**Kick-off: driverless scrubber-dryer**

Our warehouse and factory customers can't staff their night cleaning. They want a robot that wets, scrubs and dries hard floors by itself between racks. We plan 60 machines a year, priced in the middle of the market, so cost matters but doesn't rule.

**Cleaning**
- Scrubbed path of at least 600 mm, dried in the same pass, bends included.
- At least 50 litres of clean water, with room for all of it once dirty.
- 3.2 hours of cleaning on a charge, at 24 V and an average of 1,150 W.

**Getting about**
- At most 850 mm wide, 1,100 mm long and 1,750 mm high; at most 260 kg dry.
- Turns round in a 1.2 m aisle.
- Travels at 0.9 m/s and climbs 1 in 12 ramps between halls.
- One person can push a dead machine away.

**People**
- It must detect people, including someone lying on the floor, to performance level d. It must also stop on contact, and before stairs and dock edges.

**Given interfaces**
- Our dock has two 60 A charging contacts 950 mm above the floor, 55 mm either side of centre, with a pilot contact between them. Its water coupling is 960 mm up and 230 mm to the robot's left. The robot backs in.
- The navigation team's lidar is 103 mm across and 72 mm high. It mounts on one 1/4-20 screw between two 4 mm pins 88.9 mm apart, and must look all round from at least 1.3 m.

**Use**
- Indoors, with standing water, detergent, grit and knocks from trolleys.
- Cleaners look after brushes, squeegee and debris trap daily, without tools.

**Making**
We cut, weld, machine and print in house. Outside we have the usual foundries, plastics and rubber moulders, sheet formers, extruders, spring makers, coaters and board houses.

---

**What the aisle and the ramp decide**

The 1.2 m aisle comes first. A steered drive wheel under the nose with two fixed wheels near the tail turns about the tail, so a 1 m machine sweeps about 1.7 m. I put two driven wheels near the middle instead, 620 mm apart, with one castor under the nose and two behind. The robot then spins about its own axle, and its furthest points, the rear ends of the corner guards and side panels, lie about 537 mm out: a circle of 1.07 m.

The brushes must therefore fit in a short nose. One disc as wide as the path, with its rear edge where mine is, would reach 727 mm ahead of the axle and spoil the circle. Two 330 mm discs side by side, 334 mm between centres, cover 664 mm and end 393 mm ahead. The price is a 4 mm strip in the middle that only splayed bristles reach.

I take 220 kg dry and 55 kg of water. On a 1 in 12 ramp the slope asks 224 N, rolling at 2 % another 54 N, and a start at 0.5 m/s² 138 N. That is 416 N, or 18 N m a wheel on a 170 mm tyre. Each wheel gets a 24 V, 400 W servo gearmotor of 25:1, rated 28 N m, with a spring-applied brake. At 120 rpm it gives 1.07 m/s. A handle at the rear releases both brakes through Bowden cables while it is squeezed, so a dead machine rolls. Let go, it springs back and the brakes set; a handle that latched would let the robot run away on ramps.

The gearmotor shouldn't carry the robot, so a 25 mm C45 axle runs in two 6205 bearings, 30 mm between centres. If the driven wheels took all the weight, each would see 1,350 N, 47.5 mm outside the outer bearing. The axle then bends at 42 MPa. The outer bearing sees 1,350 × 77.5/30 = 3.5 kN, which gives about 9,000 hours at full speed.

Five wheels on rigid mounts would hang the driven pair in the air at the foot of a ramp. The rear castors touch the floor 158 mm behind the axle, where a 1 in 12 change of slope takes 13 mm. They stand on sprung plungers that yield 20 mm, at 200 to 320 N each.

**Water in the middle**

Side-by-side tanks would shift 55 kg from one half to the other during a run, and load one driven wheel up to 230 N more than its partner. I stack them: clean below, dirty above. The weight stays central, and the dirty tank drains by gravity through a 38 mm valve. The centre of mass rises during the run, so I hold the drives to 0.5 m/s² and reversing to 0.3 m/s.

At 60 a year, rotational moulding in HDPE suits large hollow tanks. It leaves about 5 mm of scatter in height, so the tanks key into each other and two jack screws press them down. The recovery tank has 8 mm walls against the vacuum motor's 17 kPa; the clean tank has 5 mm. A blocked hose puts 4.4 kN on the recovery tank's top, whose bending has to be worked out; it may need ribs.

They stand on a bent 5 mm aluminium bridge. With both tanks full, 1,100 N of water on a 460 mm span gives 33 MPa as a simple beam. In 3 mm sheet such a beam would sag nearly 20 mm, and the battery's top lies only 7 mm below it. In 5 mm it sags 20 × (3/5)³ = 4 mm, and the bent corners and the tank's own stiffness come on top. It still needs a load test.

The battery, 25.6 V and 160 Ah, lies low just ahead of the axle. It slides out to the left once the rear bumper and the left panel are off.

**Keeping brushes and blades on the floor**

The deck rises 80 mm for travel and sinks 20 mm as bristles wear. It slides on three hardened 20 mm posts. When one brush catches, the load acts 184 mm from the lift actuator. Plain bushes 80 mm long would jam once friction passed 80/(2 × 184) = 0.22, which wet grit can reach. Sealed linear ball bushings don't. They are screwed down after welding, lined up on the posts.

The deck weighs 270 N and the actuator lifts 400 N. The 130 N left over stays below the 150 N I allow at a crush point only if the clutch slips less than 5 % late, so its tolerance must be specified. Sinking onto a foot, the deck adds its weight and presses with 270 + 400 = 670 N. The scanners cut the lift's power too, so they must see anyone near it. Beside the wheels they don't yet, and this stays open until they do. The actuator's upper pin floats in a slot, so the brushes follow the floor under the deck's own 270 N. At 135 N a brush, friction of 0.4 and a mean radius of 129 mm, each needs 7 N m; the worm gearmotors give 15 N m at 200 rpm. Springs on the deck would press each brush with 200 N and ask 10 N m, more than the battery can feed for 3.2 hours. Magnets hold the brushes, a cone centres them and three screw heads drive them. A length of roller chain is welded round a sector on the deck plate above each brush.

The squeegee is an arc 738 mm across the rear blade, 37 mm beyond the brushes on each side. It trails on an arm, swings 20 degrees each way in bends, and rocks 2 degrees on a low pin. Its knobs sit in slots open to the rear, so a snagged squeegee pulls out.

**People in the way**

Three safety scanners sweep 198 mm above the floor, through the gap between the front band's top at 193 mm and the covers' hem at 215 mm. They see 3 m. A normal stop takes 1.07²/(2 × 0.5) = 1.14 m.

The front guard floats on four rubber buffers, 150 N/mm in all, and trips a switch at 110 N. It yields 13 mm and so absorbs 13 J, while the laden robot at full speed carries 157 J. The guard alone stops it only from 0.3 m/s, and by then pushes with 150 × 13 = 1,950 N, so the scanners must have stopped the machine before it touches anyone. Softer buffers with more travel must cut that push. A 400 mm safety edge covers the middle of the tail. Four floor sensors look 580 mm ahead or behind, which at full speed needs a stop harder than 1 m/s², as reaction time uses up part of it. The front pair must look beyond a normal stop's 1.14 m, and from twice as high: a flatter beam would take a down ramp for an edge.

**Making sixty a year**

Frame, brackets and rear guard are laser-cut steel plate and sawn tube, nearly all S235, welded and powder-coated. Tenons in the 6 mm floor plate locate the lift towers and hub plates, so those need little jigging. The sheet parts of the brush deck, and of the squeegee below its arm, are 304 stainless; the arm is coated S235.

The shaped covers are 4 mm ABS, thermoformed. Injection tools this large can't be repaid by 60 sets, and forming asks only for draft and 8 mm outside edges. Roof and rear cover have flat faces, so they are cut from sheet, and the rear cover is folded hot. The camera pod is printed in nylon. The lidar's A-shaped mast is 2 mm aluminium, cut, bent and welded. Its lead runs inside a leg through 16 mm holes that pass the plug.

Electronics stand on a steel wall ahead of the tanks, shielded from leaks there, though the brushes' two water hoses arch up in front of it. A leak there would wet the motor drives, so the hoses need a shield, which isn't in the model yet. Power for the drives runs down this wall. Brush cables and hoses slide through bushes in the floor plate, with arches above that take up the deck's stroke.

Assembly goes mostly upward: frame, wheels, deck, squeegee, plumbing, tanks, upper frame, electronics, battery, front guard, roof and mast, covers, rear guard.

**Against the memo**

- Size: met. 760 mm wide over the rear guard, 995 mm long with the safety edge, 1,550 mm high over the lidar, against 850, 1,100 and 1,750 mm.
- Turning in 1.2 m: met, 1.07 m. Longer buffers and safety edges will widen the circle, so it must be checked again once they are drawn.
- Dry mass: estimated at 220 to 235 kg, to be weighed.
- Scrubbed path: 664 mm overall. The 4 mm middle strip is to be tested, as bristles splay less under the deck's weight alone than they would with springs.
- Drying: the blade is wide enough; pick-up in bends is to be tested.
- Water: 3 litres short. The tanks hold 55 litres clean and 56 dirty. About 8 litres of the clean water lie below the low-level switch and can't be counted on. Switch and outlet must sit lower, to leave at most 5. The tank's rounded foot leaves no flat face for the outlet there, so its shape needs working out. That gives 50 with nothing over, so a moulded tank must be measured. So must the dirty tank: its 1 litre to spare is less than 5 mm of scatter takes, and its level switch may have to rise.
- Speed: met, 1.07 m/s against 0.9.
- Ramp: torque met. Grip is to be tested: with empty tanks I estimate 650 N on the driven wheels at the ramp's foot, and 222 N of steady pull then needs friction of 0.34 on a possibly wet floor. A start at 0.5 m/s² there needs 0.51. The rubber skirt, 5 mm above the floor, also drags at the foot. Softer rear castor springs must load the driven wheels more.
- Run time: the pack holds 4,096 Wh, and 3.2 hours at 1,150 W uses 90 % of it. Once age has taken more than a tenth it falls short, so the pack must be larger or be changed by then. The draw is to be measured. With 500 W for the vacuum motor and about 200 W for driving and electronics, each brush may average only about 7 N m at 65 % efficiency. That is just what friction of 0.4 asks at 135 N a brush, with nothing over. With springs on the deck it would ask 10 N m, and the pack would last 3 hours at best.
- Pushing by hand: missed for a machine that dies while scrubbing, otherwise to be tested. The brakes release without power and rolling takes about 54 N. The rear cover takes the push behind the squeezed handle, so its stiffness is to be tested too. But both lifts are self-locking, so a machine that dies while scrubbing keeps brushes and blades down. With friction of 0.4 on their 400 N, the push is then about 210 N, still a lot for one person. Both lifts need a hand crank within reach; its way in through the covers needs working out.
- Detecting people: missed in part. The scanners are rated PL d; the whole chain is to be assessed. A beam at 198 mm only grazes a lying body 200 mm high and passes over a thinner one, so detecting someone on the floor is in doubt and to be tested. Scanners and guards must sit lower; how low needs working out. Close beside the wheels the frame blocks the beams, which leaves a blind zone on both sides; each needs its own scanner. Stopping on contact is missed in part: the front guard and the middle of the tail feel a touch, but the sides, the tail's corners and the covers above the guards don't. Safety edges must cover these too; width and circle have room for them. Stopping at edges is missed at full speed until the front floor sensors look further, and is then to be tested on wet floors. Two stop buttons are at the rear, where nobody facing the front can reach them, so a third sits on the nose, 600 mm up. Its head lies only 6 mm behind the front guard's face, and the guard yields 13 mm, so a wall can press it and leave the robot standing. The softer buffers must hold the guard further ahead of it than they yield.
- Dock and lidar: met for the lidar, whose seat is 1,478 mm up against 1,300. Contacts and coupling sit where given, but the dock must reach 63 mm over the tail to the contacts. Whether it can has still to be asked; if not, they must stand further out.
- Daily care without tools: met for the basket under its screw cap. The squeegee slides out under an arch in the rear guard, but the gap above it, through which a hand reaches the knobs, is only 55 mm high. To be tested. The brushes pull off by hand, but the opening between tyre and front skirt is about 305 mm, so the rubber skirt must bend aside. To be tested.
- Standing water, detergent, grit and knocks: not shown. The motors under the floor plate have no sealing class yet, which must be specified, and the 4 mm ABS covers need a trolley test.
- Cost: not costed.

**Next**

1. Work out and draw what is still missing: softer front buffers, front floor sensors that look further, lower scanners and guards, a scanner on each side, safety edges on sides, corners and covers, hand cranks for both lifts, softer rear castor springs, a shield for the brushes' hoses, and a lower switch and outlet in the clean tank. The model that follows has none of them.
2. Prove those that protect people first; they hold up its release.

design.py (build123d, millimetres) builds the pieces and their assembly, and ends with product, the parts list, where each made piece names the folder of its shop programs. Its other words: bodies: what moves as one, the first standing still; joins: how the copies of a body hold; joints: a tree, each at 0 in the pose drawn; stops: copies that meet at the end of a range; loops: pins that close a linkage; rolls: how it runs on the floor; springs: their two ends; cables: drawn only; order: each copy with the way it comes from, and how far; show: about six seconds of the product at work; along: threaded on before the wire is fixed; carries: the load of its use; yearly: how many are made in a year; spec: the ratings, loads, sizes and flows of such a product; drives: what moves each axis; tools: tool points with their payload. Part 1 of 5:

FILE: design.py
"""Autonomous scrubber-dryer. x to its left, y to its rear, z up; the origin is on the floor under the wheel axle."""
from functools import cache
from math import asin, atan2, cos, degrees, hypot, radians, sin, sqrt, tan

from build123d import *


# ---------------------------------------------------------------- skin
SKIN = 4  # wall of all formed covers
EDGE = 4  # radius on the edges of the forming tools
CORE = SKIN + EDGE
DRAFT = 3
HEM = 215  # lower edge of the covers
SIDE, NOSE, CHEEK = 360, -481, 686  # white shell; a cheek is the upright plane x - y = CHEEK
SEAM_Y, SEAM_Z, RAKE = -245, 996, 31.3  # the side seam, and where it leans back
V_FOOT, V_TOP, V_RAKE = 659, 1031, 23.5
V_NOTCH = [(166, V_FOOT), (200, 678), (326, 964), (345, 1006), (345, 1080)]  # x, z
HOOD_SIDE, HOOD_NOSE, HOOD_CHEEK, HOOD_TOP = 346, -474, 663, 1258
HOOD_GAP = 5  # between its rim and the shoulders
BROW_Y, BROW_X, SLOPE = -204, 278, 37.6
FACET_LOW, FACET_SIDE = (277, -382, 1121), (HOOD_SIDE, -194, 1194)
GABLE = [(244, 1252), (208, 1296), (96, 1331)]  # x, z
CROWN_DEPTH = 16
RECESS_HALF, RECESS_DEPTH, RECESS_BEVEL, RECESS_FOOT, RECESS_HEAD = 119, 14, 50, 688, 86
SCREEN_W, SCREEN_H, SCREEN_DOWN = 118, 200, 199  # its middle lies so far down the slope
SCREEN_WINDOW, SCREEN_TAPE = (SCREEN_W - 12, SCREEN_H - 12), 0.5  # its glass lies on acrylic foam tape, which lets the hood grow under it
FACE_W, FACE_H, FACE_Z, FACE_T = 208, 200, 794, 3
EYE_X, EYE_Z, EYE_D, EYE_SLOTS = 72, 807, 32, 5
MOUTH = [(-57, 765), (-37, 750), (37, 750), (57, 765)]
LIGHT_W, LIGHT_H, LIGHT_Z = 184, 90, 785
POD_W, POD_SIDE = 124, [(0, -46), (6, -46), (31, 18), (24, 32), (0, 44)]  # out, up
CAMERA_Z, CAMERA_TILT, CAMERA_BAY, CAMERA, CAMERA_SCREWS = 958, 20, (104, 46), (90, 25, 25), 45
SENSOR_Z, SENSOR_PITCH, SENSOR_EYE = 926, 21, 18
SCOOP_AT, SCOOP_TURN, SCOOP_D, SCOOP_FLARE = (156, -452), 20, 50, 42
CHEEK_SENSOR_X, DIMPLE = 240, (50, 28, 4)
SIDE_SENSOR_Y, DOOR_SENSOR_Y = -214, 196
PANEL_RIM, SHOULDER_Z, BACK_Y, TAIL_Y, TAIL_LOW, TAIL_HIGH = 286, 1251, 302, 402, 853, 906
BAY_X = 342  # floor of the door bay
BAY = [(-146, 820), (112, 474), (460, 474), (460, 800), (338, 880), (338, 1188), (78, 1188)]  # y, z
GRIP_X, GRIP_FOOT = 296, 1098  # floor of the hand hold
GRIP_SLOT, GRIP_SLOT_AT = (18, 14), (200, 1169)  # in its ceiling, as seen from the side
COVER_RISE, RIM_GAP = 16, 0.3
DOOR = [(-104, 818), (116, 518), (300, 518), (300, 970), (-16, 970)]
PAD = [(-110, HEM), (366, HEM), (398, 244), (398, 463), (102, 463)]
GRILLE_AT, GRILLE_W, GRILLE_H, GRILLE_T = (-57, 1136), 120, 122, 2
BADGE_X, BADGE_FOOT, BADGE_W, BADGE_LOW, BADGE_HIGH = 280, 296, 108, 124, 250
BUMPER_Y, BUMPER_TOP, BUMPER_KNEE, BUMPER_HALF_TOP = 392, 517, 478, 338
ROOF_Z = 1253
CAP_PLAN = [(244, -110), (204, -55), (160, 34)]
MAST_Y, MAST_TOP, MAST_T = -5, 1474, 2
MAST_OUT, MAST_IN, MAST_HEAD, MAST_DEEP = (276, 68), (249, 55), 24, (96, 56)  # at the foot and at the top
LIDAR_D, LIDAR_H, SEAT_T = 103, 72, 4
LIDAR_THREAD, LIDAR_PINS, LIDAR_PIN = 6.35, 88.9, (4, 8)  # the lidar's mounting: 1/4-20 UNC between two pins

ROOF_FRONT, ROOF_SEAM, ROOF_BEND, GLUE_LINE = -94, 330, 10, 0.1
BLOCK, BLOCK_HOLE, BOSS_D, INSERT = (30, 30, 20), 20, 20, (7, 12)  # bonded inside the covers; screws that are undone run in brass
STUD, STUD_OUT = (6, 25), 6  # each large cover hooks on by its studs above and is screwed from below

# ---------------------------------------------------------------- frame
PLATE, FLOOR_T = 5, 6
CLEAR = {3: 3.4, 4: 4.5, 5: 5.5, 6: 6.6, 8: 9, 10: 11}
BEAM, FRAME_LOW = (30, 80, 2), 195
FRAME_NOSE, FRAME_SIDE, FRAME_CHEEK = -410, 325, 610
CROSS_Y, RAIL_X, AXLE_BEAM_Y = (-120, 270), 207, 95
FLOOR_LOW = FRAME_LOW + BEAM[1]
FLOOR = FLOOR_LOW + FLOOR_T
FLOOR_PLAN = [(203, -473), (347, -329), (351, -245), (351, 296), (275, 296), (275, 382), (120, 382), (120, 290)]
FLOOR_WINDOW = (100, -205, 130, 100)
CABLE_HOLE, FLOOR_CABLES, OVERFLOW, TAIL_CABLES = 36, [(80, -325), (84, 0), (120, -445)], (-250, 232), (-245, 306)
WALL_CABLES = [(250, 460), (-250, 440), (242, 304), (-242, 304)]
TENON, TENON_PLAY, HUB_TENON_Y = (20, 5), 0.3, (-20, 70)  # towers and hub plates stand in slots of the floor plate to be welded
POST, POST_X, POST_Y, POST_TOPS = (25, 25, 2), 284.5, (2.5, 280.5), (1241, 975)  # upper frame
WALL_Y, WALL_T = -266, 3  # splash wall
TAB, TAB_HOLE, TAB_X, FOOT_X = (62, 30), 15, 318, 334
SIDE_TAB_Y, LOW_BLOCK_Y, HOOD_TAB_X, NOSE_TAB_Y, NOSE_TAB_Z = (70, 225), (-190, 210), 252, -359, (640, 830)
BAR_Z, BAR_Y, BAR_W, BAR_SCREW_X, BAR_HALF, TAIL_RAIL_X = (560, 755), (ROOF_SEAM - 25, ROOF_SEAM + 25), 25, 240, 284, 205
MAST_PAD, MAST_SCREWS, MAST_CABLE, LEAD_HOLE = (222, 280, -112, 75), (260, (-67, 57)), (262, -28), 16  # the holes pass the lidar's plug

# ---------------------------------------------------------------- wheels
WHEEL_D, WHEEL_W, WHEEL_OUT, RIM_D, DISH_D, WEB = 170, 50, 335, 132, 118, 27
AXLE_Z = WHEEL_D / 2
HUB_PLATE, HUB_PCD, HUB_PILOT, HUB_FLANGE = 8, 90, 62, (106, 10)
HUB_X = RAIL_X + BEAM[0] / 2 + HUB_PLATE
BEARING, BEARING_Z, SPACER, SEAL = (25, 52, 15), (-5, 25), (32, 25.1, 15), (42, 7)  # 6205-2RS, seal 32 x 52 x 7
STUB_D, STUB_END, COLLAR = 19, -45, (31, 5)
WHEEL_KEY, STUB_KEY = (8, 7, 22, 4), (6, 6, 25, 3.5)  # DIN 6885 A: width, height, length, depth in the shaft
WHEEL_IN = WHEEL_OUT - WHEEL_W - HUB_X
CASTORS = [(0, -430), (125, 130), (-125, 130)]
CASTOR_D, CASTOR_W, CASTOR_TRAIL, CASTOR_H, CASTOR_HOLES, CASTOR_PAD = 100, 32, 28, 128, (80, 60), (100, 80, 8)
# The rear castors yield to a change of slope of 1 in 8, with 200 to 320 N each, so that both driven wheels bear at the foot of a ramp.
CASTOR_TRAVEL, CASTOR_SLEEVE, CASTOR_SLEEVE_LOW, CASTOR_SPRING = (0, 20), (40, 23, 100), 206, (40, 4)

# ---------------------------------------------------------------- scrub deck
BRUSH_X, BRUSH_Y, BRUSH_D, BRUSH_H, BRISTLE = 167, -228, 330, 55, 37
DECK_LOW, DECK_R = 92, 178
DECK_LIFT, WEAR, OVERRUN = 80, 20, 2  # the end switches trip so far short of the stops
DECK = DECK_LOW + PLATE
SHROUD_R, SHROUD_T, SHROUD_LOW, SHROUD_ARC = 172, 2, 64, 290
CURTAIN_FROM, CURTAIN_ARC, CURTAIN_T, CURTAIN_SCREWS, CURTAIN_Z = 22, 84, 2, 4, (4, 85, (SHROUD_LOW + DECK_LOW) / 2)
CHAIN_R, CHAIN_PITCH, CHAIN_LINKS, CHAIN_FROM, CHAIN_W, CHAIN_H = 175, 12.7, 33, -38, 11.8, 16  # ISO 08B
GEARBOX_TURN, GEARBOX_H, GEARBOX_PCD, WORM_OFFSET, BRUSH_SHAFT = 18, 82, 75, 40, 18  # size 040
BRUSH_MOTOR, MOTOR_FLANGE, MOTOR_PLUG = (80, 75), 70, (-82, -86)  # frame and length of a flat servo motor; its flange and plug from the output shaft
BRUSH_HUB, LUG_PCD = (130, 12, 50, 33), 96  # flange, its height, boss, whole height
BRUSH_BORE, SPIGOT, DRIVE_HOLE = 60, (59.5, 44, 15, 32), 13  # the hub's cone centres the brush: root, tip, length, recess
GUIDES = [(160, -355), (-160, -355), (-270, -160)]
GUIDE_D, GUIDE_PLAY, GUIDE_COLLAR, SLEEVE, BUSH_FLANGE = 20, 0.3, (30, 4.5), (40, 23, 60), 2
BALL_BUSH, BALL_FLANGE, BALL_PCD, BALL_SEAT = (32, 80), (54, 8), 43, 3  # linear ball bushing LMF20L; its screws seat so far above the floor plate
BALL_TOP = FLOOR + BALL_FLANGE[1]
THICK_WASHER, STAND_WASHER, COVER_WASHER = (8.4, 30, 4), (6.4, 12, 1.6), (5.3, 15, 1.2)
LOCK, WHEEL_LOCK = (8.7, 13.5, 2.5), (10.7, 16.6, 2.5)  # wedge-locking washers
NOZZLE = (87, -325)
LIFT_Y, LIFT_TOP, EYE_W, FORK_GAP, LUG_W, LUG_HOLE, PIN_D = -305, 405, 39, 40, 36, 32, 10
LIFT_WINDOW = 56  # the floor plate's windows leave the actuators room to tilt
# Each actuator's upper pin lies at the foot of a slot, and rises once brushes or blades are on the floor. The deck bears by its weight alone; two springs help to press the blades.
FLOAT, ANCHOR, PRESS_SPRING, PRESS_SPRING_X = 30, (23, 297), (20, 2.2), 37

# ---------------------------------------------------------------- squeegee
BLADE_Y, BLADE_ARC, CHANNEL, CHANNEL_T, BLADE_T, STRAP_T = -95, 93.6, (478, 498), 5, 3, 2
CHANNEL_Z, TOP_T, BLADE_SCREWS, BLADE_SCREW_Z, BLADE_NOTCHES = (20, 52), 8, 8, 36, 9
CARRIER_Z = CHANNEL_Z[1] + TOP_T
SWING_Y, SWING, SWING_LOW, ARM_Z, ARM_W, ARM_RANGE = 235, 20, 75, 105, 30, (-6, 11)
ARM_EYE, ARM_TAIL, TIE_Y, PEG_D, PEG_H, STOP_Y, SPRING_POST_Y = (195, 140), 55, 281, 16, 45, 40, 345
ROCK, ROCK_Z = 2, CARRIER_Z - LUG_HOLE  # the blades rock so many degrees each way on a low pin
PITCH_SET, ROLLER_SET = 8, 5  # slots set the arm's hinge, and so the blades' tilt, and the rollers so far up or down
HANGER_PLATE, HANGER_SCREW_Z, ROLLER_SPACER = (50, 8, 125, 235), (145, 172), (12, 1.5)
KNOB, STUB_Y, ROLLER_AT, ROLLER_D, BLADE_FLEX = (85, 358), 393, (222, 275), 50, 3  # the blades bend so far before the rollers land
ROLLER_Z = ROLLER_D / 2 + BLADE_FLEX
ROLLER_LUG_W = 24  # lugs and carrier keep clear of the rear castors at full swing and rock
SPRING_D, SPRING_WIRE, SPRING_Z, HOOK_GROOVE = 16, 1.8, 103, (7, 2.5)  # the groove's root and width

# ---------------------------------------------------------------- low guards
BAND_Y, BAND_R, BAND_T, BAND_ARC, BAND_Z = -64, 448, 3, 54.6, (110, 193)
SKIRT_T, SKIRT_ARC, SKIRT_Z, SKIRT_SCREWS, SKIRT_SCREW_Z = 4, 89.4, (5, 83, 152), 6, 141
BAND_RIB, RIB_Z, RIB_TAIL = (16, 8), (123, 185), (12, 115)  # on the right both ribs run on past the band, and end short of the rising deck
# The front guard floats on four rubber buffers, 150 N/mm in all. At 110 N it trips a switch
HANGER_X, BAND_HANGER, BUFFER, BUFFER_THREAD, BUFFER_Z, BUFFER_PAD = 95, (70, 12), (25, 40), 8, (128, 176), (30, 10, 80)
HANGER_LOW, BUFFER_Y, SWITCH_Z = BAND_Z[1] - BUFFER_PAD[2], FRAME_NOSE - BAND_HANGER[1], sum(BUFFER_Z) / 2
GUARD_TRAVEL, RIB_STOP = 13, 14  # it yields so far; then stops of this width on its ribs land on the hangers, before the switches bottom
GUARD_X, GUARD_Y, GUARD_R, GUARD_T, GUARD_TOP, GUARD_LEDGE = 380, (-82, 455), 178, 3, 160, 40
GUARD_EDGE = [(0, 70), (28, 31), (180, 31), (300, 76)]  # y, z
GUARD_ARCH = [(166, 75), (130, 112)]  # x, z: the squeegee slides out under it with its knobs and stub
GUARD_NOTCH, GUARD_NOTCH_TOP = (27, 60), 130  # degrees round each corner: room for the tip of the raised squeegee at full swing
BRACKET_X, BRACKET_BOLT, STAY_BOLT, GUARD_ROD = 345, (48, 177), (252, 173), (347, -66)

# ---------------------------------------------------------------- protective devices
SCANNER, SCANNER_SCREWS, SCAN_Z = (60, 80), 36, 198  # the beam sweeps through the gap between guards and covers; it only grazes a lying person 200 mm high, and must sit lower
SCANNERS = [(170, -442, 180), (-170, -442, 0), (-205, 350, -90)]  # x, y, and where its plug points
DROP_SENSORS, DROP_BODY, DROP_TILT = [(245, -398), (150, 335)], (30, 68), 20  # each sees the floor 580 mm ahead of it or behind it
SAFETY_EDGE, SAFETY_EDGE_Z = (400, 20, 36), 120
REAR_SENSOR_AT = (140, 975)

# ---------------------------------------------------------------- water and power
STAND_HALF, STAND_Y, STAND_TOP, STAND_T, STAND_BEND, STAND_FOOT = 230, (-227, 236), 508, 5, 8, 30
TANK_HALF, TANK_Y, TANK_R, TANK_Z = 264, (-254, 235), 14, (STAND_TOP, 778, 1072)  # 8 mm clear of the frame on each side
CLEAN_WALL, RECOVERY_WALL = 5, 8  # the recovery tank bears 17 kPa when the hose is blocked
GROOVE, TANK_BLEND = 10, 10
TERRACES = [(TANK_Y[0], 812), (-60, 806), (-50, 796), (150, 790), (162, TANK_Z[1]), (TANK_Y[1], TANK_Z[1])]  # y, z: the tanks key here, and dirty water runs down to the drain
RAIL_GAP, JACK_AT, JACK_PAD, JACK_TAB, JACK_GROOVE = 10, (200, -28), (30, 10), (30, 8), 12  # two jack screws take up the tanks' 5 mm of scatter
HEAD_X, HEAD_Y, NECK_TOP = (-180, 76), (24, 210), ROOF_Z - 13  # the recovery tank's head keeps basket and intake above the water
NECK_AT, HATCH_D, HATCH_THREAD, HATCH_BORE, HATCH_FLANGE, BASKET_KEY = (-86, sum(HEAD_Y) / 2), 146, 140, 134, (156, 6), 16
VACUUM_Z, VACUUM_PCD, VACUUM_INLET, HORN = 1156, 148, 48, (96, 65)  # the exhaust horn's reach and height
GASKET, GASKET_SEAT, RIVET_NUT = (52, 100, 6), 4, (9, 22, 13, 1.5)  # the motor's feet stop on the nuts, with the foam squeezed by a third
PORT_D, FEED_D, LEVEL_D, LEVEL_HOLE, SUCTION_D, HOSE_BORE, SUCTION_Z, HOSE_Y = 22, 14, 16, 23, 42, 38, 1180, 264
FEED, FILL, HAND_FILL, VENT = (-60, 538), (80, 745), (160, 715), (-126, 748)  # x, z on the back of the clean tank
LOW_LEVEL, FULL_LEVEL, HIGH_LEVEL = (228, 545), (228, 738), (228, 1040)  # 55 litres of clean water, 56 of dirty
DRAIN, DRAIN_D, DRAIN_OUT, DRAIN_THREAD, DRAIN_HOLE, DRAIN_SPOUT = (0, 809), 44, 55, (47.8, 16), 66, (70, 60)  # G 1 1/2, at the foot of the sump
FILLER_D, FILLER_THREAD = 48, 42
BATTERY, BATTERY_Y, BATTERY_EAR, BATTERY_RAIL, EAR_T = (450, 200, 175), -118, (260, 80), (20, 40, 2), 5  # it slides out to the left, with the deck up or down
BATTERY_LOW = FLOOR + BATTERY_RAIL[1]
BOARD, BOARD_AT, BOARD_HOLES, STANDOFF = (140, 100, 1.6), (150, 700), (130, 90), 10
BOARD_CORNER, BOARD_HOLE = 3, 3.2
TERMINALS = {"supply": (-48, -38), "deck": (-24, -38), "squeegee": (0, -38), "pump": (24, -38), "valve": (48, -38),
             "bus": (-36, 40), "clean level": (0, 40), "fill level": (18, 40), "waste level": (36, 40)}  # plugs of the cleaning board
STOPS_AT, SWITCH_AT, RELEASE_AT, HORN_AT, CHARGER_AT = (200, 1170), (0, 1170), (100, 1170), (-100, 1170), (0, 1110)
CONTACTS_AT, COUPLING_AT, EXHAUST_AT, DRAIN_LEAD_AT = (55, 950), (230, 960), (-215, 360), (60, DRAIN[1])
NOSE_STOP_Z = 600  # its nut stays below the hood's rim, which lies behind the front shell
UNITS = {  # width, height, depth, fins; places (x, z) on the splash wall
    "Motor drive": ((160, 130, 50), 9, [(140, 385), (-140, 385)]),
    "Contactor": ((60, 64, 55), 0, [(96, 535), (0, 535), (-96, 535)]),  # main, drives, charging
    "Fuse": ((90, 40, 36), 0, [(208, 535)]),
    "Charge fuse": ((90, 40, 36), 0, [(-208, 535)]),
    "Return bar": ((70, 30, 26), 0, [(70, 612)]),
    "Fuse box": ((110, 36, 34), 0, [(195, 612)]),
    "Computer": ((220, 150, 62), 15, [(-110, 705)]),
    "Safety controller": ((100, 70, 66), 0, [(-185, 880)]),
    "Router": ((100, 70, 30), 0, [(-45, 880)]),
    "Inertial sensor": ((44, 44, 22), 0, [(70, 880)]),
    "Converter": ((100, 64, 34), 7, [(185, 880)]),
    "Precharge unit": ((44, 40, 30), 0, [(70, 798)]),
    "Lidar box": ((80, 40, 28), 0, [(185, 798)]),
    "Safety inputs": ((200, 30, 40), 0, [(0, 955)]),
}
CLINCH_HOLE = 6.4
PLUMBING = {"Pump": (110, 90, (-20, 60)), "Valve": (40, 110, (130, 60))}  # length, height, place on the floor plate
SERVICE = {"Filter": (60, 50, 60, (-185, 650)), "Doser": (130, 150, 100, (180, 655))}  # width, height, depth, place outside on the rear cover
FILTER_WINDOW, FILTER_TAILS, DOSER_BOSS, ORIFICE = (56, 44), (16, 22, 16), (30, -55), 1.2  # the tails lie so far aside, behind and below
TAIL_Z, SOCKET = 62, (18, 24)  # hose tails over the floor plate; height and depth of a row of sockets

UP = (Align.CENTER, Align.CENTER, Align.MIN)
DOWN = (Align.CENTER, Align.CENTER, Align.MAX)
SIDES = (1, -1)  # left, right


def tand(angle):
    return tan(radians(angle))


def polar(radius, angle, centre=(0, 0)):
    return centre[0] + radius * cos(radians(angle)), centre[1] + radius * sin(radians(angle))


def both(half):
    """A symmetric outline from its +x half."""
    return [*half, *[(-x, y) for x, y in reversed(half)]]


def facing(point, normal, across=(1, 0, 0)):
    n = Vector(normal).normalized()
    return Plane(point, x_dir=Vector(across) - n * n.dot(Vector(across)), z_dir=n)


def trim(point, normal, inset=0):
    """Cuts away all that lies beyond a plane."""
    split(bisect_by=Plane(point, z_dir=normal).offset(-inset), keep=Keep.BOTTOM)


def drafted(plane, outline, leans, low, high, grow=0, radii=None):
    """A prism on an anticlockwise outline. Each side leans in by its own angle, and corners may be rounded."""
    def ring(z):
        lines = []
        for (a, b), lean in zip(zip(outline, [*outline[1:], outline[0]]), leans):
            n = Vector(b[1] - a[1], a[0] - b[0]).normalized()
            lines.append((n, n.dot(Vector(a)) + grow / cos(radians(lean)) - z * tand(lean)))
        return [plane.from_local_coords(((c * n.Y - d * m.Y) / m.cross(n).Z, (d * m.X - c * n.X) / m.cross(n).Z, z))
                for (m, c), (n, d) in zip([lines[-1], *lines], lines)]
    a, b = ring(low), ring(high)
    loops = [a[::-1], b, *[[a[k - 1], a[k], b[k], b[k - 1]] for k in range(len(a))]]
    solid = Solid(Shell([Face(Wire.make_polygon(loop)) for loop in loops])).fix()
    for k, radius in (radii or {}).items():
        solid = solid.fillet(radius, [solid.edges().sort_by_distance((a[k] + b[k]) / 2)[0]])
    return solid


def rounded(core, radius):
    return core.solid().offset_3d(None, radius, kind=Kind.ARC)


def formed(core):
    """The sheet that lies on a forming tool; the core is the tool less its edge radius."""
    return rounded(core, CORE).cut(rounded(core, EDGE))


def other_hand(shape):
    return shape.mirror(Plane.YZ)


def aim(point, way, across=None):
    """A place whose z points the given way."""
    return (facing(point, way, across) if across else Plane(point, z_dir=way)).location


def paired(*spots):
    """Each spot on the left, then on the right."""
    return [(s * x, *rest) for x, *rest in spots for s in SIDES]


def fan(count, arc, middle):
    return [middle + arc * (k / (count - 1) - 0.5) for k in range(count)]


def radial(radius, angle, z):
    return aim((*polar(radius, angle), z), (*polar(1, angle), 0))


def strip(path, t, r):
    """The section of a bent sheet. One face follows the path, the other lies t to its left; r is the inside radius."""
    points = [Vector(p) for p in path]
    left = [Vector(a.Y - b.Y, b.X - a.X).normalized() for a, b in zip(points, points[1:])]
    pairs = list(zip([left[0], *left], [*left, left[-1]]))
    other = [p + (m + n) * t / (1 + m.dot(n)) for p, (m, n) in zip(points, pairs)]
    face = Face(Wire.make_polygon([*points, *reversed(other)]))
    for p, q, (m, n) in list(zip(points, other, pairs))[1:-1]:
        for corner, radius in zip((p, q) if m.cross(n).Z > 0 else (q, p), (r + t, r)):
            face = face.fillet_2d(radius, [face.vertices().sort_by_distance(corner)[0]])
    return face


def rolled(radius, t, low, high, arc, middle):
    """A band round the z axis, for use inside BuildPart."""
    corners = [(*polar(r, middle - arc / 2), z) for r, z in ((radius, low), (radius + t, low), (radius + t, high), (radius, high))]
    revolve(Face(Wire.make_polygon(corners)), Axis.Z, arc)


def turned(profile, mode=Mode.ADD):
    """A body of revolution from (diameter, z) corners, for use inside BuildPart."""
    revolve(Face(Wire.make_polygon([(d / 2, 0, z) for d, z in profile])), Axis.Z, mode=mode)


def bore(places, d, depth=None):
    """Holes along each place's z: from it inward to a depth, or 12 each way through a sheet."""
    tool = Solid.make_cylinder(d / 2, 24, Plane.XY.offset(-12))
    if depth:
        tool = Solid.make_cylinder(d / 2, depth, Plane.XY.offset(-depth))
    add([place * tool for place in places], mode=Mode.SUBTRACT)


def rounds(spots, d):
    """Round holes in a sketch."""
    with Locations(*spots):
        Circle(d / 2, mode=Mode.SUBTRACT)


# ---------------------------------------------------------------- covers
def cheek_plane(size, x, z, side=1):
    return facing((side * x, x - size, z), (side, -1, 0), (1, side, 0))


SLOPE_PLANE = facing((0, BROW_Y, HOOD_TOP), (0, -sin(radians(SLOPE)), cos(radians(SLOPE))))
RAKE_PLANE = facing((0, SEAM_Y, SEAM_Z), (0, -cos(radians(RAKE)), sin(radians(RAKE))))
RIM_PLANE = RAKE_PLANE.offset(HOOD_GAP)
V_PLANE = facing((0, NOSE, V_FOOT - 2), (0, -cos(radians(V_RAKE)), sin(radians(V_RAKE))))
FACE_PLANE = Plane.XZ.offset(-HOOD_NOSE - RECESS_DEPTH)
SCREEN_PLANE = Plane(SLOPE_PLANE.from_local_coords((0, -SCREEN_DOWN, -RECESS_DEPTH)), SLOPE_PLANE.x_dir, SLOPE_PLANE.z_dir)
SCOOPS = [facing((s * SCOOP_AT[0], SCOOP_AT[1], SENSOR_Z), (-s * sin(radians(SCOOP_TURN)), -cos(radians(SCOOP_TURN)), 0)) for s in SIDES]
DIMPLES = [cheek_plane(HOOD_CHEEK, CHEEK_SENSOR_X, SENSOR_Z, s).offset(-DIMPLE[2]) for s in SIDES]
BADGES = [cheek_plane(CHEEK, BADGE_X, BADGE_FOOT, s) for s in SIDES]


def nose_plan(side, at_y, nose, cheek, back, radii):
    """The plan of a front cover at its core: flat nose, two cheeks, two drafted sides."""
    side, nose, cheek = side - CORE, nose + CORE, cheek - CORE * sqrt(2)
    corner = (side - at_y * tand(DRAFT) - cheek) / (1 - tand(DRAFT))
    with BuildSketch() as plan:
        Polygon(*both([(cheek + nose, nose), (cheek + corner, corner), (side + (back - at_y) * tand(DRAFT), back)]), align=None)
        for y, radius in zip((nose, corner), radii):
            fillet(plan.vertices().filter_by(lambda v: abs(v.Y - y) < 0.01), radius - CORE)
    return plan.sketch


def eye_holes(planes):
    with Locations(*planes), GridLocations(SENSOR_PITCH, 0, 2, 1):
        Cylinder(SENSOR_EYE / 2, 3 * SKIN, mode=Mode.SUBTRACT)


def inlet_window():
    with BuildSketch() as s:
        Polygon((8 - BADGE_W / 2, 6), (BADGE_W / 2 - 8, 6), (BADGE_W / 2 - 8, BADGE_HIGH - 20), (8 - BADGE_W / 2, BADGE_LOW - 40), align=None)
        fillet(s.vertices(), 17)
    return BADGES[0] * s.sketch


def grille_outline(inset):
    lean = GRILLE_H / 2 * tand(RAKE - 2)
    with BuildSketch() as s:
        Polygon(*[(u * GRILLE_W / 2 + v * lean, v * GRILLE_H / 2) for u, v in ((-1, -1), (1, -1), (1, 1), (-1, 1))], align=None)
        if inset:
            offset(amount=-inset)
        fillet(s.vertices(), 9)
    return s.sketch


@cache
def front_core():
    with BuildPart() as p:
        extrude(Pos(0, 0, HEM - 25) * nose_plan(SIDE, SEAM_Y, NOSE, CHEEK, SEAM_Y + 25, (60, 70)), 900)
        trim(V_PLANE.origin, V_PLANE.z_dir, CORE)
        trim((0, SEAM_Y, V_TOP), (0, -tand(DRAFT), 1), CORE)
    return p.part


def v_notch():
    with BuildSketch() as s:
        Polygon(*both(V_NOTCH), align=None)
        fillet(s.vertices().filter_by(lambda v: v.Y < V_TOP), 30)
    return s.sketch


def make_front_shell():
    with BuildPart() as p:
        add(formed(front_core()))
        trim((0, SEAM_Y, 0), (0, 1, 0))
        trim((0, 0, HEM), (0, 0, -1))
        extrude(Plane.XZ * v_notch(), -NOSE + 10, dir=(0, -1, 0), mode=Mode.SUBTRACT)
        inlet = extrude(inlet_window(), 3 * SKIN, dir=(0, 1, 0), both=True, mode=Mode.PRIVATE)
        add([inlet, other_hand(inlet)], mode=Mode.SUBTRACT)
        bore([NOSE_STOP], PORT_D + 0.5)
    return p.part


@cache
def hood_core():
    brow = Vector(BROW_X, BROW_Y, HOOD_TOP)
    facet = (Vector(FACET_LOW) - brow).cross(Vector(FACET_SIDE) - brow)
    hollows = hood_hollows(CORE)
    floor, bevel = RECESS_HALF, [-RECESS_BEVEL] * 4
    with BuildPart() as p:
        extrude(Pos(0, 0, 560) * nose_plan(HOOD_SIDE, -136, HOOD_NOSE, HOOD_CHEEK, 0, (70, 70)), HOOD_TOP - CORE - 560)
        trim(brow, SLOPE_PLANE.z_dir, CORE)
        for s in SIDES:
            trim((s * BROW_X, 0, HOOD_TOP), (s * (HOOD_TOP - FACET_SIDE[2]), 0, HOOD_SIDE - BROW_X), CORE)
            trim((s * BROW_X, BROW_Y, HOOD_TOP), (s * facet.X, facet.Y, facet.Z), CORE)
        crown = drafted(Plane.XZ, both([(GABLE[0][0], 1200), *GABLE]), [0] * 8, 0, 200, -CORE)
        add(crown.split(RIM_PLANE.offset(CROWN_DEPTH - CORE), Keep.BOTTOM))
        add(drafted(SLOPE_PLANE.offset(-RECESS_DEPTH), both([(floor, -400), (floor, -RECESS_HEAD)]), bevel, -CORE, 25, CORE), mode=Mode.SUBTRACT)
        add(drafted(FACE_PLANE, both([(floor, RECESS_FOOT), (floor, 1100)]), bevel, -CORE, 25, CORE), mode=Mode.SUBTRACT)
        add(hollows, mode=Mode.SUBTRACT)
        trim(RIM_PLANE.origin, -RIM_PLANE.z_dir, -20)
    return p.part


def scoop(grow):
    r = SCOOP_D / 2 + grow / cos(radians(SCOOP_FLARE)) - grow * tand(SCOOP_FLARE)
    return Solid.make_cone(r, r + 45 * tand(SCOOP_FLARE), 45, Plane.XY.offset(-grow))


def dimple(grow):
    with BuildPart() as p:
        for z in (-grow, DIMPLE[2] + 2):
            with BuildSketch(Plane.XY.offset(z)):
                SlotCenterToCenter(DIMPLE[0] - DIMPLE[1], DIMPLE[1] + 2 * (z + grow * sqrt(2)))
        loft(ruled=True)
    return p.part


def hood_hollows(grow):
    return [place * scoop(grow) for place in SCOOPS] + [place * dimple(grow) for place in DIMPLES]


def hood_windows():
    """The openings for touchscreen, camera and face light, routed along the pull."""
    return [SCREEN_PLANE * RectangleRounded(*SCREEN_WINDOW, 8),
            FACE_PLANE * Pos(0, CAMERA_Z) * RectangleRounded(CAMERA_BAY[0] + 2, CAMERA_BAY[1] + 8, 8),
            FACE_PLANE * Pos(0, LIGHT_Z) * RectangleRounded(LIGHT_W + 2, LIGHT_H + 8, 8)]


ON_RIM = RIM_PLANE.location.inverse()


def make_hood():
    """Lies on its rim."""
    windows = hood_windows()
    with BuildPart() as p:
        add(ON_RIM * formed(hood_core()))
        trim((0, 0, 0), (0, 0, -1))
        for window in windows:
            extrude(ON_RIM * window, 2 * SKIN, dir=(0, 0, 1), both=True, mode=Mode.SUBTRACT)
        eye_holes([ON_RIM * plane.location for plane in SCOOPS + DIMPLES])
    return p.part


@cache
def panel_core():
    """The left side panel: shoulder, door bay and hand hold."""
    face, deep = Plane.YZ.offset(SIDE), PANEL_RIM - SIDE - 20
    front = SEAM_Y - 30
    outline = [(front, HEM - 30), (BACK_Y, HEM - 30), (BACK_Y, TAIL_LOW), (TAIL_Y, TAIL_HIGH), (TAIL_Y, SHOULDER_Z),
               (SEAM_Y + (SHOULDER_Z - SEAM_Z) * tand(RAKE), SHOULDER_Z), (front, SEAM_Z - 30 / tand(RAKE))]
    top, rear = BAY[-1][1], BAY[-2][0]
    grip = [(BAY[-1][0] - (top - GRIP_FOOT) * tand(RAKE) + 16, GRIP_FOOT), (rear - 6, GRIP_FOOT), (rear - 6, top - 4), (BAY[-1][0] + 14, top - 4)]
    with BuildPart() as p:
        add(drafted(face, outline, [DRAFT] * 7, deep, -CORE, -CORE, {4: 24}))
        add(drafted(face, BAY, [-20, -66, -20, -35, -35, -24, -20], BAY_X - SIDE - CORE, 5, CORE, {0: 70}), mode=Mode.SUBTRACT)
        add(drafted(face, grip, [-5, -35, -24, -5], GRIP_X - SIDE - CORE, 5, CORE), mode=Mode.SUBTRACT)
    return p.part


def side_plane(x, y, z):
    return Plane((x, y, z), (0, 1, 0), (1, 0, 0))


DOOR_CABLE, DOOR_CABLE_D = side_plane(BAY_X, DOOR_SENSOR_Y, SENSOR_Z), 48
DOOR_BOSSES = [(-30, 820), (262, 870), (220, 570)]
PAD_BOSSES = [(-20, 255), (262, 255), (190, 410)]
BOSS_SEATS = [side_plane(BAY_X, *at) for at in DOOR_BOSSES] + [side_plane(SIDE, *at) for at in PAD_BOSSES]
SIDE_SENSOR, DOOR_SENSOR = side_plane(SIDE, SIDE_SENSOR_Y, SENSOR_Z), side_plane(BAY_X + COVER_RISE - DIMPLE[2], DOOR_SENSOR_Y, SENSOR_Z)


def grip_slot():
    with BuildSketch() as s:
        SlotOverall(*GRIP_SLOT, rotation=90)
    return side_plane(GRIP_X + 3, *GRIP_SLOT_AT) * s.sketch


def vent_window():
    return side_plane(SIDE, *GRILLE_AT) * grille_outline(6)


@cache
def make_left_panel():
    with BuildPart() as p:
        add(formed(panel_core()))
        trim((PANEL_RIM, 0, 0), (-1, 0, 0))
        trim((0, SEAM_Y + 1.5, 0), (0, -1, 0))
        trim((0, 0, HEM), (0, 0, -1))
        extrude(vent_window(), SKIN + 1, both=True, mode=Mode.SUBTRACT)
        extrude(grip_slot(), SIDE - GRIP_X, dir=(1, 0, 0), mode=Mode.SUBTRACT)
        eye_holes([SIDE_SENSOR])
        bore([DOOR_CABLE.location], DOOR_CABLE_D)
        with Locations(*BOSS_SEATS):
            Cylinder(CLEAR[4] / 2, 3 * SKIN, mode=Mode.SUBTRACT)
    return p.part


def make_right_panel():
    return mirror(make_left_panel(), Plane.YZ)


@cache
def door_core():
    hollow = DOOR_SENSOR * dimple(CORE)
    with BuildPart() as p:
        add(drafted(Plane.YZ.offset(BAY_X), DOOR, [18] * 5, -15, COVER_RISE - CORE, -CORE, {0: 50, 1: 16, 2: 22, 3: 22, 4: 16}))
        add(hollow, mode=Mode.SUBTRACT)
    return p.part


@cache
def make_left_door():
    # Screwed shut: only the tanks lie behind it
    with BuildPart() as p:
        add(formed(door_core()))
        trim((BAY_X + RIM_GAP, 0, 0), (-1, 0, 0))
        eye_holes([DOOR_SENSOR])
    return p.part


def make_right_door():
    return mirror(make_left_door(), Plane.YZ)


@cache
def pad_core():
    return drafted(Plane.YZ.offset(SIDE), PAD, [5, 45, 55, 45, 15], -15, COVER_RISE - CORE, -CORE)


@cache
def make_left_corner_guard():
    with BuildPart() as p:
        add(formed(pad_core()))
        trim((SIDE + RIM_GAP, 0, 0), (-1, 0, 0))
    return p.part


def make_right_corner_guard():
    return mirror(make_left_corner_guard(), Plane.YZ)


BUMPER_RIM = BACK_Y + 4


@cache
def bumper_core():
    back = Plane((0, BUMPER_RIM, 0), (-1, 0, 0), (0, 1, 0))
    outline = both([(SIDE - 1, HEM - 30), (SIDE - 1, BUMPER_KNEE), (BUMPER_HALF_TOP, BUMPER_TOP)])
    return drafted(back, outline, [DRAFT, 8, 8, 8, DRAFT, DRAFT], -20, BUMPER_Y - BUMPER_RIM - CORE, -CORE)


def make_rear_bumper():
    with BuildPart() as p:
        add(formed(bumper_core()))
        trim((0, BUMPER_RIM, 0), (0, -1, 0))
        trim((0, 0, HEM), (0, 0, -1))
    return p.part


@cache
def cap_core():
    with BuildPart() as p:
        add(drafted(Plane.XY.offset(ROOF_Z), both(CAP_PLAN), [8, 8, 35, 8, 8, 0], -15, 90, -CORE))
        add(drafted(Plane.XZ, both([(GABLE[0][0], 1200), *GABLE]), [0] * 8, -100, 200, -CORE - 1), mode=Mode.INTERSECT)
        trim(RIM_PLANE.origin, RIM_PLANE.z_dir, CORE + 1.5)
    return p.part


def make_crown_cap():
    with BuildPart() as p:
        add(formed(cap_core()))
        trim((0, 0, ROOF_Z), (0, 0, -1))
    return p.part


REAR_PATH = [(BACK_Y, BUMPER_TOP + 2), (BACK_Y, TAIL_LOW), (TAIL_Y + 2, TAIL_HIGH), (TAIL_Y + 2, ROOF_Z), (ROOF_SEAM + 1, ROOF_Z)]
FRONT, REARWARD = (0, -1, 0), (0, 1, 0)


def on_tail(x, z):
    return aim((x, TAIL_Y + 2, z), REARWARD, (-1, 0, 0))


def on_back(x, z):
    return aim((x, BACK_Y, z), REARWARD, (-1, 0, 0))


def ears(length, centre):
    return [(centre[0] + s * (length / 2 + 9), centre[1]) for s in SIDES]


FITTINGS = {"Stop button": paired(STOPS_AT), "Main switch": [SWITCH_AT], "Brake handle": [RELEASE_AT], "Horn": [HORN_AT], "Charger socket": [CHARGER_AT],
            "Dock contact": [*paired(CONTACTS_AT), (0, CONTACTS_AT[1])]}  # minus, plus, pilot
PANEL_HOLES = [on_tail(*spot) for spots in FITTINGS.values() for spot in spots]
COUPLING = on_tail(*COUPLING_AT) * Rot(0, 0, 90)
NOSE_STOP = aim((0, NOSE, NOSE_STOP_Z), FRONT)
REAR_SENSORS = [on_tail(*spot) for spot in paired(REAR_SENSOR_AT)]
SERVICE_EARS = [on_back(*spot) for width, _, _, centre in SERVICE.values() for spot in ears(width, centre)]
TAIL_SLOPE = (TAIL_HIGH - TAIL_LOW) / (TAIL_Y + 2 - BACK_Y)
EXHAUST = aim((*EXHAUST_AT, TAIL_LOW + (EXHAUST_AT[1] - BACK_Y) * TAIL_SLOPE), (0, TAIL_SLOPE, -1))
ROOF_SCREWS, LIP_SCREWS = ([Pos(x, y, ROOF_Z) for x, in paired((BAR_SCREW_X,))] for y in BAR_Y)
REAR_SCREWS = [aim((x, BACK_Y, z), REARWARD) for x, z in paired(*[(BAR_SCREW_X, z) for z in BAR_Z])] + LIP_SCREWS
MAST_HOLES = paired(*[(MAST_SCREWS[0], y) for y in MAST_SCREWS[1]])


def make_roof():
    with BuildPart() as p:
        with BuildSketch():
            Polygon(*both([(PANEL_RIM - 1, ROOF_FRONT), (PANEL_RIM - 1, ROOF_SEAM)]), align=None)
            rounds([tuple(at.position)[:2] for at in ROOF_SCREWS], CLEAR[6])
            rounds(MAST_HOLES, CLEAR[8])
            rounds([MAST_CABLE], LEAD_HOLE)
            rounds([NECK_AT], HATCH_FLANGE[0] + 10)
            rounds([(HAND_FILL[0], HOSE_Y)], FILLER_D + 0.4)
        extrude(amount=SKIN, dir=(0, 0, 1))
    return p.part


def make_rear_cover():
    """Cut flat, heated along its three bends and folded over a form."""
    with BuildPart() as p:
        extrude(Plane.YZ * strip(REAR_PATH, SKIN, ROOF_BEND), PANEL_RIM - 1, both=True)
        bore([*PANEL_HOLES, COUPLING], PORT_D + 0.5)  # IEC 60947-5-1 panel holes, 22 mm
        bore(REAR_SCREWS, CLEAR[6])
        bore(SERVICE_EARS, CLEAR[5])
        bore([EXHAUST], SUCTION_D + 0.4)
        bore([on_back(*DRAIN)], DRAIN_HOLE)
        bore([on_back(*DRAIN_LEAD_AT)], LEAD_HOLE)
        bore([on_back(*SERVICE["Doser"][3]) * Pos(0, DOSER_BOSS[1])], DOSER_BOSS[0])
        eye_holes(REAR_SENSORS)
        with BuildSketch(on_back(*SERVICE["Filter"][3])):
            RectangleRounded(*FILTER_WINDOW, 6)
        with BuildSketch(Plane.XZ.offset(-TAIL_Y)):
            with Locations((0, 1040)), GridLocations(150, 14, 3, 5):
                SlotOverall(120, 6)
        extrude(amount=2 * SKIN, both=True, mode=Mode.SUBTRACT)
    return p.part


def make_block(hole=INSERT[0]):
    """Its glued face is x = 0."""
    with BuildPart() as p:
        Box(*BLOCK, align=(Align.MIN, Align.CENTER, Align.MIN))
        bore([Pos(BLOCK_HOLE, 0, BLOCK[2])], hole, BLOCK[2])
    return p.part


def make_stud_block():
    return make_block(STUD[0])


def make_boss():
    with BuildPart() as p:
        Cylinder(BOSS_D / 2, COVER_RISE - SKIN, align=UP)
        Hole(4 / 2)
    return p.part


def make_grille():
    outline = grille_outline(0)
    lean = 90 - (RAKE - 2)
    with BuildPart() as p:
        with BuildSketch():
            add(outline)
            with Locations(*[(s * 27 / tand(lean), s * 27) for s in SIDES]), GridLocations(9, 0, 11, 1):
                SlotOverall(55, 4.6, rotation=lean, mode=Mode.SUBTRACT)
        extrude(amount=GRILLE_T)
    return p.part


def make_inlet_plate():
    half, rise = BADGE_W / 2, (BADGE_HIGH - BADGE_LOW) / (BADGE_W - 28)
    with BuildPart() as p:
        with BuildSketch() as s:
            Polygon((-half, 0), (half, 0), (half, BADGE_HIGH), (half - 28, BADGE_HIGH), (-half, BADGE_LOW), align=None)
            fillet(s.vertices(), 9)
            for start in range(48, -150, -14):
                for left, right in ((10 - half, -4), (4, half - 10)):
                    a, b = max(left, (12 - start) / rise - half), min(right, (176 - start) / rise - half)
                    if b - a > 4:
                        with Locations(((a + b) / 2, start + rise * ((a + b) / 2 + half))):
                            SlotCenterToCenter((b - a) * hypot(1, rise), 4, rotation=degrees(atan2(rise, 1)), mode=Mode.SUBTRACT)
        extrude(amount=GRILLE_T)
    return p.part


def make_face_panel():
    """Smoked acrylic; the light behind it shows through eyes and mouth."""
    pitch = EYE_D / EYE_SLOTS
    with BuildPart() as p:
        with BuildSketch():
            RectangleRounded(FACE_W, FACE_H, 3)
            for k in range(EYE_SLOTS):
                up = (k - (EYE_SLOTS - 1) / 2) * pitch
                with Locations(*paired((EYE_X, EYE_Z - FACE_Z + up))):
                    SlotOverall(2 * sqrt(EYE_D ** 2 / 4 - up ** 2), pitch * 0.55, mode=Mode.SUBTRACT)
            for a, b in zip(MOUTH, MOUTH[1:]):
                SlotCenterPoint(((a[0] + b[0]) / 2, (a[1] + b[1]) / 2 - FACE_Z), (b[0], b[1] - FACE_Z), 7, mode=Mode.SUBTRACT)
        extrude(amount=FACE_T)
    return p.part


CAMERA_SEAT = Pos(0, 6.5, -7.5) * Rot(CAMERA_TILT, 0, 0)
CAMERA_HOLES = [CAMERA_SEAT * Pos(s * CAMERA_SCREWS / 2, 0, -5) * Rot(180, 0, 0) for s in SIDES]


def make_camera_pod():
    with BuildPart() as p:
        with BuildSketch(Plane.ZY):
            Polygon(*POD_SIDE, align=None)
        extrude(amount=POD_W / 2, both=True)
        with BuildSketch():
            with Locations((0, -10)):
                RectangleRounded(POD_W, 108, 20)
        extrude(amount=40, taper=6, mode=Mode.INTERSECT)
        with BuildSketch():  # goes through the hood
            RectangleRounded(*CAMERA_BAY, 9)
        extrude(amount=-20)
        with BuildSketch(Plane.XY.offset(3)):
            with Locations((0, -13)):
                RectangleRounded(POD_W - 20, 54, 6)
        extrude(amount=40, mode=Mode.SUBTRACT)
        with BuildSketch(CAMERA_SEAT):
            RectangleRounded(CAMERA[0] + 1.2, CAMERA[1] + 1.2, 6)
        extrude(amount=50, mode=Mode.SUBTRACT)
        bore(CAMERA_HOLES, CLEAR[3])
        bore([at * Pos(0, 0, 20) for at in CAMERA_HOLES], 7, 20)
        bore([CAMERA_SEAT * Pos(0, 0, 1)], 12, 25)
    return p.part


# ---------------------------------------------------------------- mast
MAST_FOOT = ROOF_Z + PLATE
MAST_LEAN = degrees(atan2((MAST_DEEP[0] - MAST_DEEP[1]) / 2, MAST_TOP - MAST_FOOT))
MAST_FACES = [Pos(0, MAST_Y) * Rot(0, 0, turn) * Pos(0, MAST_T - MAST_DEEP[0] / 2, MAST_FOOT) * Rot(90 - MAST_LEAN, 0, 0) for turn in (0, 180)]
MAST_PATHS = both([(MAST_OUT[0] - 1.5, MAST_FOOT + 1.5), (MAST_OUT[1], MAST_TOP)]), both([(MAST_IN[0], MAST_FOOT), (MAST_IN[1], MAST_TOP - MAST_HEAD)])[::-1]
LIDAR_CABLE_X = 30  # the lead is pulled down the left leg by a wire that is laid in before the mast is closed


def make_mast_plate():
    high = (MAST_TOP - MAST_FOOT) / cos(radians(MAST_LEAN)) - 0.3
    outer, inner = [(MAST_OUT[0], 0), (MAST_OUT[1], high)], [(MAST_IN[0], 0), (MAST_IN[1], high - MAST_HEAD)]
    with BuildPart() as p:
        with BuildSketch() as s:
            Polygon(*both(outer), *reversed(both(inner)), align=None)
            fillet(s.vertices().filter_by(lambda v: v.Y > 1), 2 * MAST_T)
        extrude(amount=MAST_T, dir=(0, 0, 1))
    return p.part


def mast_strap(path):
    extrude(Plane.XZ * strip(path, MAST_T, MAST_T), MAST_DEEP[0], both=True)
    for face in MAST_FACES:
        split(bisect_by=Plane(face), keep=Keep.BOTTOM)


def make_mast_outer():
    with BuildPart() as p:
        mast_strap(MAST_PATHS[0])
        bore([Pos(0, MAST_Y, MAST_TOP)], CLEAR[6])
        bore([Pos(LIDAR_CABLE_X, MAST_Y, MAST_TOP)], LEAD_HOLE)
    return p.part


def make_mast_inner():
    with BuildPart() as p:
        mast_strap(MAST_PATHS[1])
        bore([Pos(0, MAST_Y, MAST_TOP - MAST_HEAD)], 14)  # for the lidar's screw
    return p.part


def make_mast_foot():
    with BuildPart() as p:
        with BuildSketch():
            with Locations((0, MAST_Y)):
                RectangleRounded(46, 150, 6)
            rounds([(0, y) for y in MAST_SCREWS[1]], CLEAR[8])
            rounds([(MAST_CABLE[0] - MAST_SCREWS[0], MAST_CABLE[1])], LEAD_HOLE)
        extrude(amount=PLATE)
    return p.part


def make_lidar_seat():
    with BuildPart() as p:
        with BuildSketch():
            Circle((LIDAR_D + 1) / 2)
            rounds([(0, 0)], CLEAR[6])
            rounds([(LIDAR_CABLE_X, 0)], LEAD_HOLE)
            rounds(paired((LIDAR_PINS / 2, 0)), LIDAR_PIN[0])
        extrude(amount=SEAT_T)
    return p.part


# ---------------------------------------------------------------- frame
FRAME_CORNERS = [(FRAME_CHEEK + FRAME_NOSE, FRAME_NOSE), (FRAME_SIDE, FRAME_SIDE - FRAME_CHEEK)]
MITRE = 22.5
TUBES = {  # section, length on the centre line, mitres at start and end
    "Nose beam": (BEAM, 2 * FRAME_CORNERS[0][0] - BEAM[0] * tand(MITRE), MITRE, -MITRE),
    "Cheek beam": (BEAM, (FRAME_SIDE - FRAME_CORNERS[0][0]) * sqrt(2) - BEAM[0] * tand(MITRE), MITRE, -MITRE),
    "Side beam": (BEAM, CROSS_Y[0] - BEAM[0] / 2 - FRAME_CORNERS[1][1] - BEAM[0] / 2 * tand(MITRE), MITRE, 0),
    "Cross beam": (BEAM, 2 * FRAME_SIDE, 0, 0),
    "Rail": (BEAM, CROSS_Y[1] - CROSS_Y[0] - BEAM[0], 0, 0),
    "Axle beam": (BEAM, 2 * RAIL_X - BEAM[0], 0, 0),
    "Castor post": ((40, 40, 3), FLOOR_LOW - CASTOR_H - CASTOR_PAD[2], 0, 0),
    "Mast post": (POST, POST_TOPS[0] - FLOOR - PLATE, 0, 0),
    "Rear post": (POST, POST_TOPS[1] - FLOOR - PLATE, 0, 0),
    "Side rail": (POST, POST_Y[1] - POST_Y[0] - POST[0], 0, 0),
    "Cross rail": (POST, 2 * POST_X - POST[0], 0, 0),
    "Tail rail": (POST, BAR_Y[1] + BAR_W / 2 - POST_Y[0] - POST[0] / 2, 0, 0),
    "Battery rail": (BATTERY_RAIL, BATTERY[0] - 20, 0, 0),
}
RODS = {"Guard rod": (12, FLOOR_LOW - GUARD_TOP, 6), "Battery pillar": (16, BATTERY_RAIL[1], 8)}  # diameter, length, thread
THREAD_DEPTH = 22
STAND_SCREWS = paired((180, STAND_Y[0] - 14), (180, STAND_Y[1] + 14))
BATTERY_SCREWS = paired(*[(BATTERY_EAR[0], BATTERY_Y + s * BATTERY_EAR[1]) for s in SIDES])
FLOOR_BUSHES = [*paired(*FLOOR_CABLES), OVERFLOW, TAIL_CABLES]

BALL_HOLES = [polar(BALL_PCD / 2, a) for a in range(45, 360, 90)]
GUIDE_SCREWS = [(x + u, y + v) for x, y in GUIDES for u, v in BALL_HOLES]
SCANNER_HOLES = [polar(SCANNER_SCREWS / 2, turn + s * 90, (x, y)) for x, y, turn in SCANNERS for s in SIDES]
HANGER_TOPS = paired((HANGER_X, FRAME_NOSE - BAND_HANGER[1] / 2))
FEET = paired(*[(FOOT_X, y) for y in (WALL_Y - TAB[1] / 2, *POST_Y)])


@cache
def make_tube(name):
    (w, h, wall), length, start, end = TUBES[name]
    with BuildPart() as p:
        with BuildSketch(Plane.YZ.offset(-w)):
            RectangleRounded(w, h, wall + 1)
            RectangleRounded(w - 2 * wall, h - 2 * wall, 1, mode=Mode.SUBTRACT)
        extrude(amount=length + 2 * w)
        trim((0, 0, 0), (-1, tand(start), 0))
        trim((length, 0, 0), (1, -tand(end), 0))
    return p.part


def make_rod(name):
    d, length, tap = RODS[name]
    with BuildPart() as p:
        Cylinder(d / 2, length, align=UP)
        bore([Rot(180, 0, 0)], tap, THREAD_DEPTH)
    return p.part


def block_on(point, inward):
    return aim(point, (0, 0, 1), inward)


def cheek_blocks(size, y, z):
    """A block inside either cheek, with its hole at that y."""
    y -= BLOCK_HOLE / sqrt(2)
    return [block_on((s * (y + size - SKIN * sqrt(2)), y, z), (-s, 1, 0)) for s in SIDES]


def under(block, depth):
    """A place on the axis of the block's hole, facing away from it."""
    return block * Pos(BLOCK_HOLE, 0, -depth) * Rot(180, 0, 0)


NOSE_BLOCKS = [block_on((s * 70, NOSE + SKIN, FLOOR), (0, 1, 0)) for s in SIDES] + cheek_blocks(CHEEK, -362, FLOOR)
CHEEK_BLOCKS, HOOD_FEET = (cheek_blocks(size, NOSE_TAB_Y, z) for size, z in zip((CHEEK, HOOD_CHEEK), NOSE_TAB_Z))
PANEL_FEET = [block_on((s * (SIDE - SKIN), y, FLOOR), (-s, 0, 0)) for s in SIDES for y in LOW_BLOCK_Y]
PANEL_BLOCKS = [aim((s * (BAY_X - SKIN), y, POST_TOPS[1] + TAB[1] / 2), REARWARD, (-s, 0, 0)) for s in SIDES for y in SIDE_TAB_Y]
BUMPER_BLOCKS = [block_on((x, BUMPER_Y - SKIN, FLOOR), (0, -1, 0)) for x, in paired((145,), (250,))]
HOOD_BLOCKS = [aim((s * HOOD_TAB_X, MAST_PAD[2] - PLATE, HOOD_TOP - SKIN), (0, -1, 0), (0, 0, -1)) for s in SIDES]
FLOOR_BLOCKS = PANEL_FEET + NOSE_BLOCKS + BUMPER_BLOCKS
HUNG_BLOCKS = PANEL_BLOCKS + CHEEK_BLOCKS + HOOD_BLOCKS
PLUMBING_EARS = [spot for length, _, centre in PLUMBING.values() for spot in ears(length, centre)]
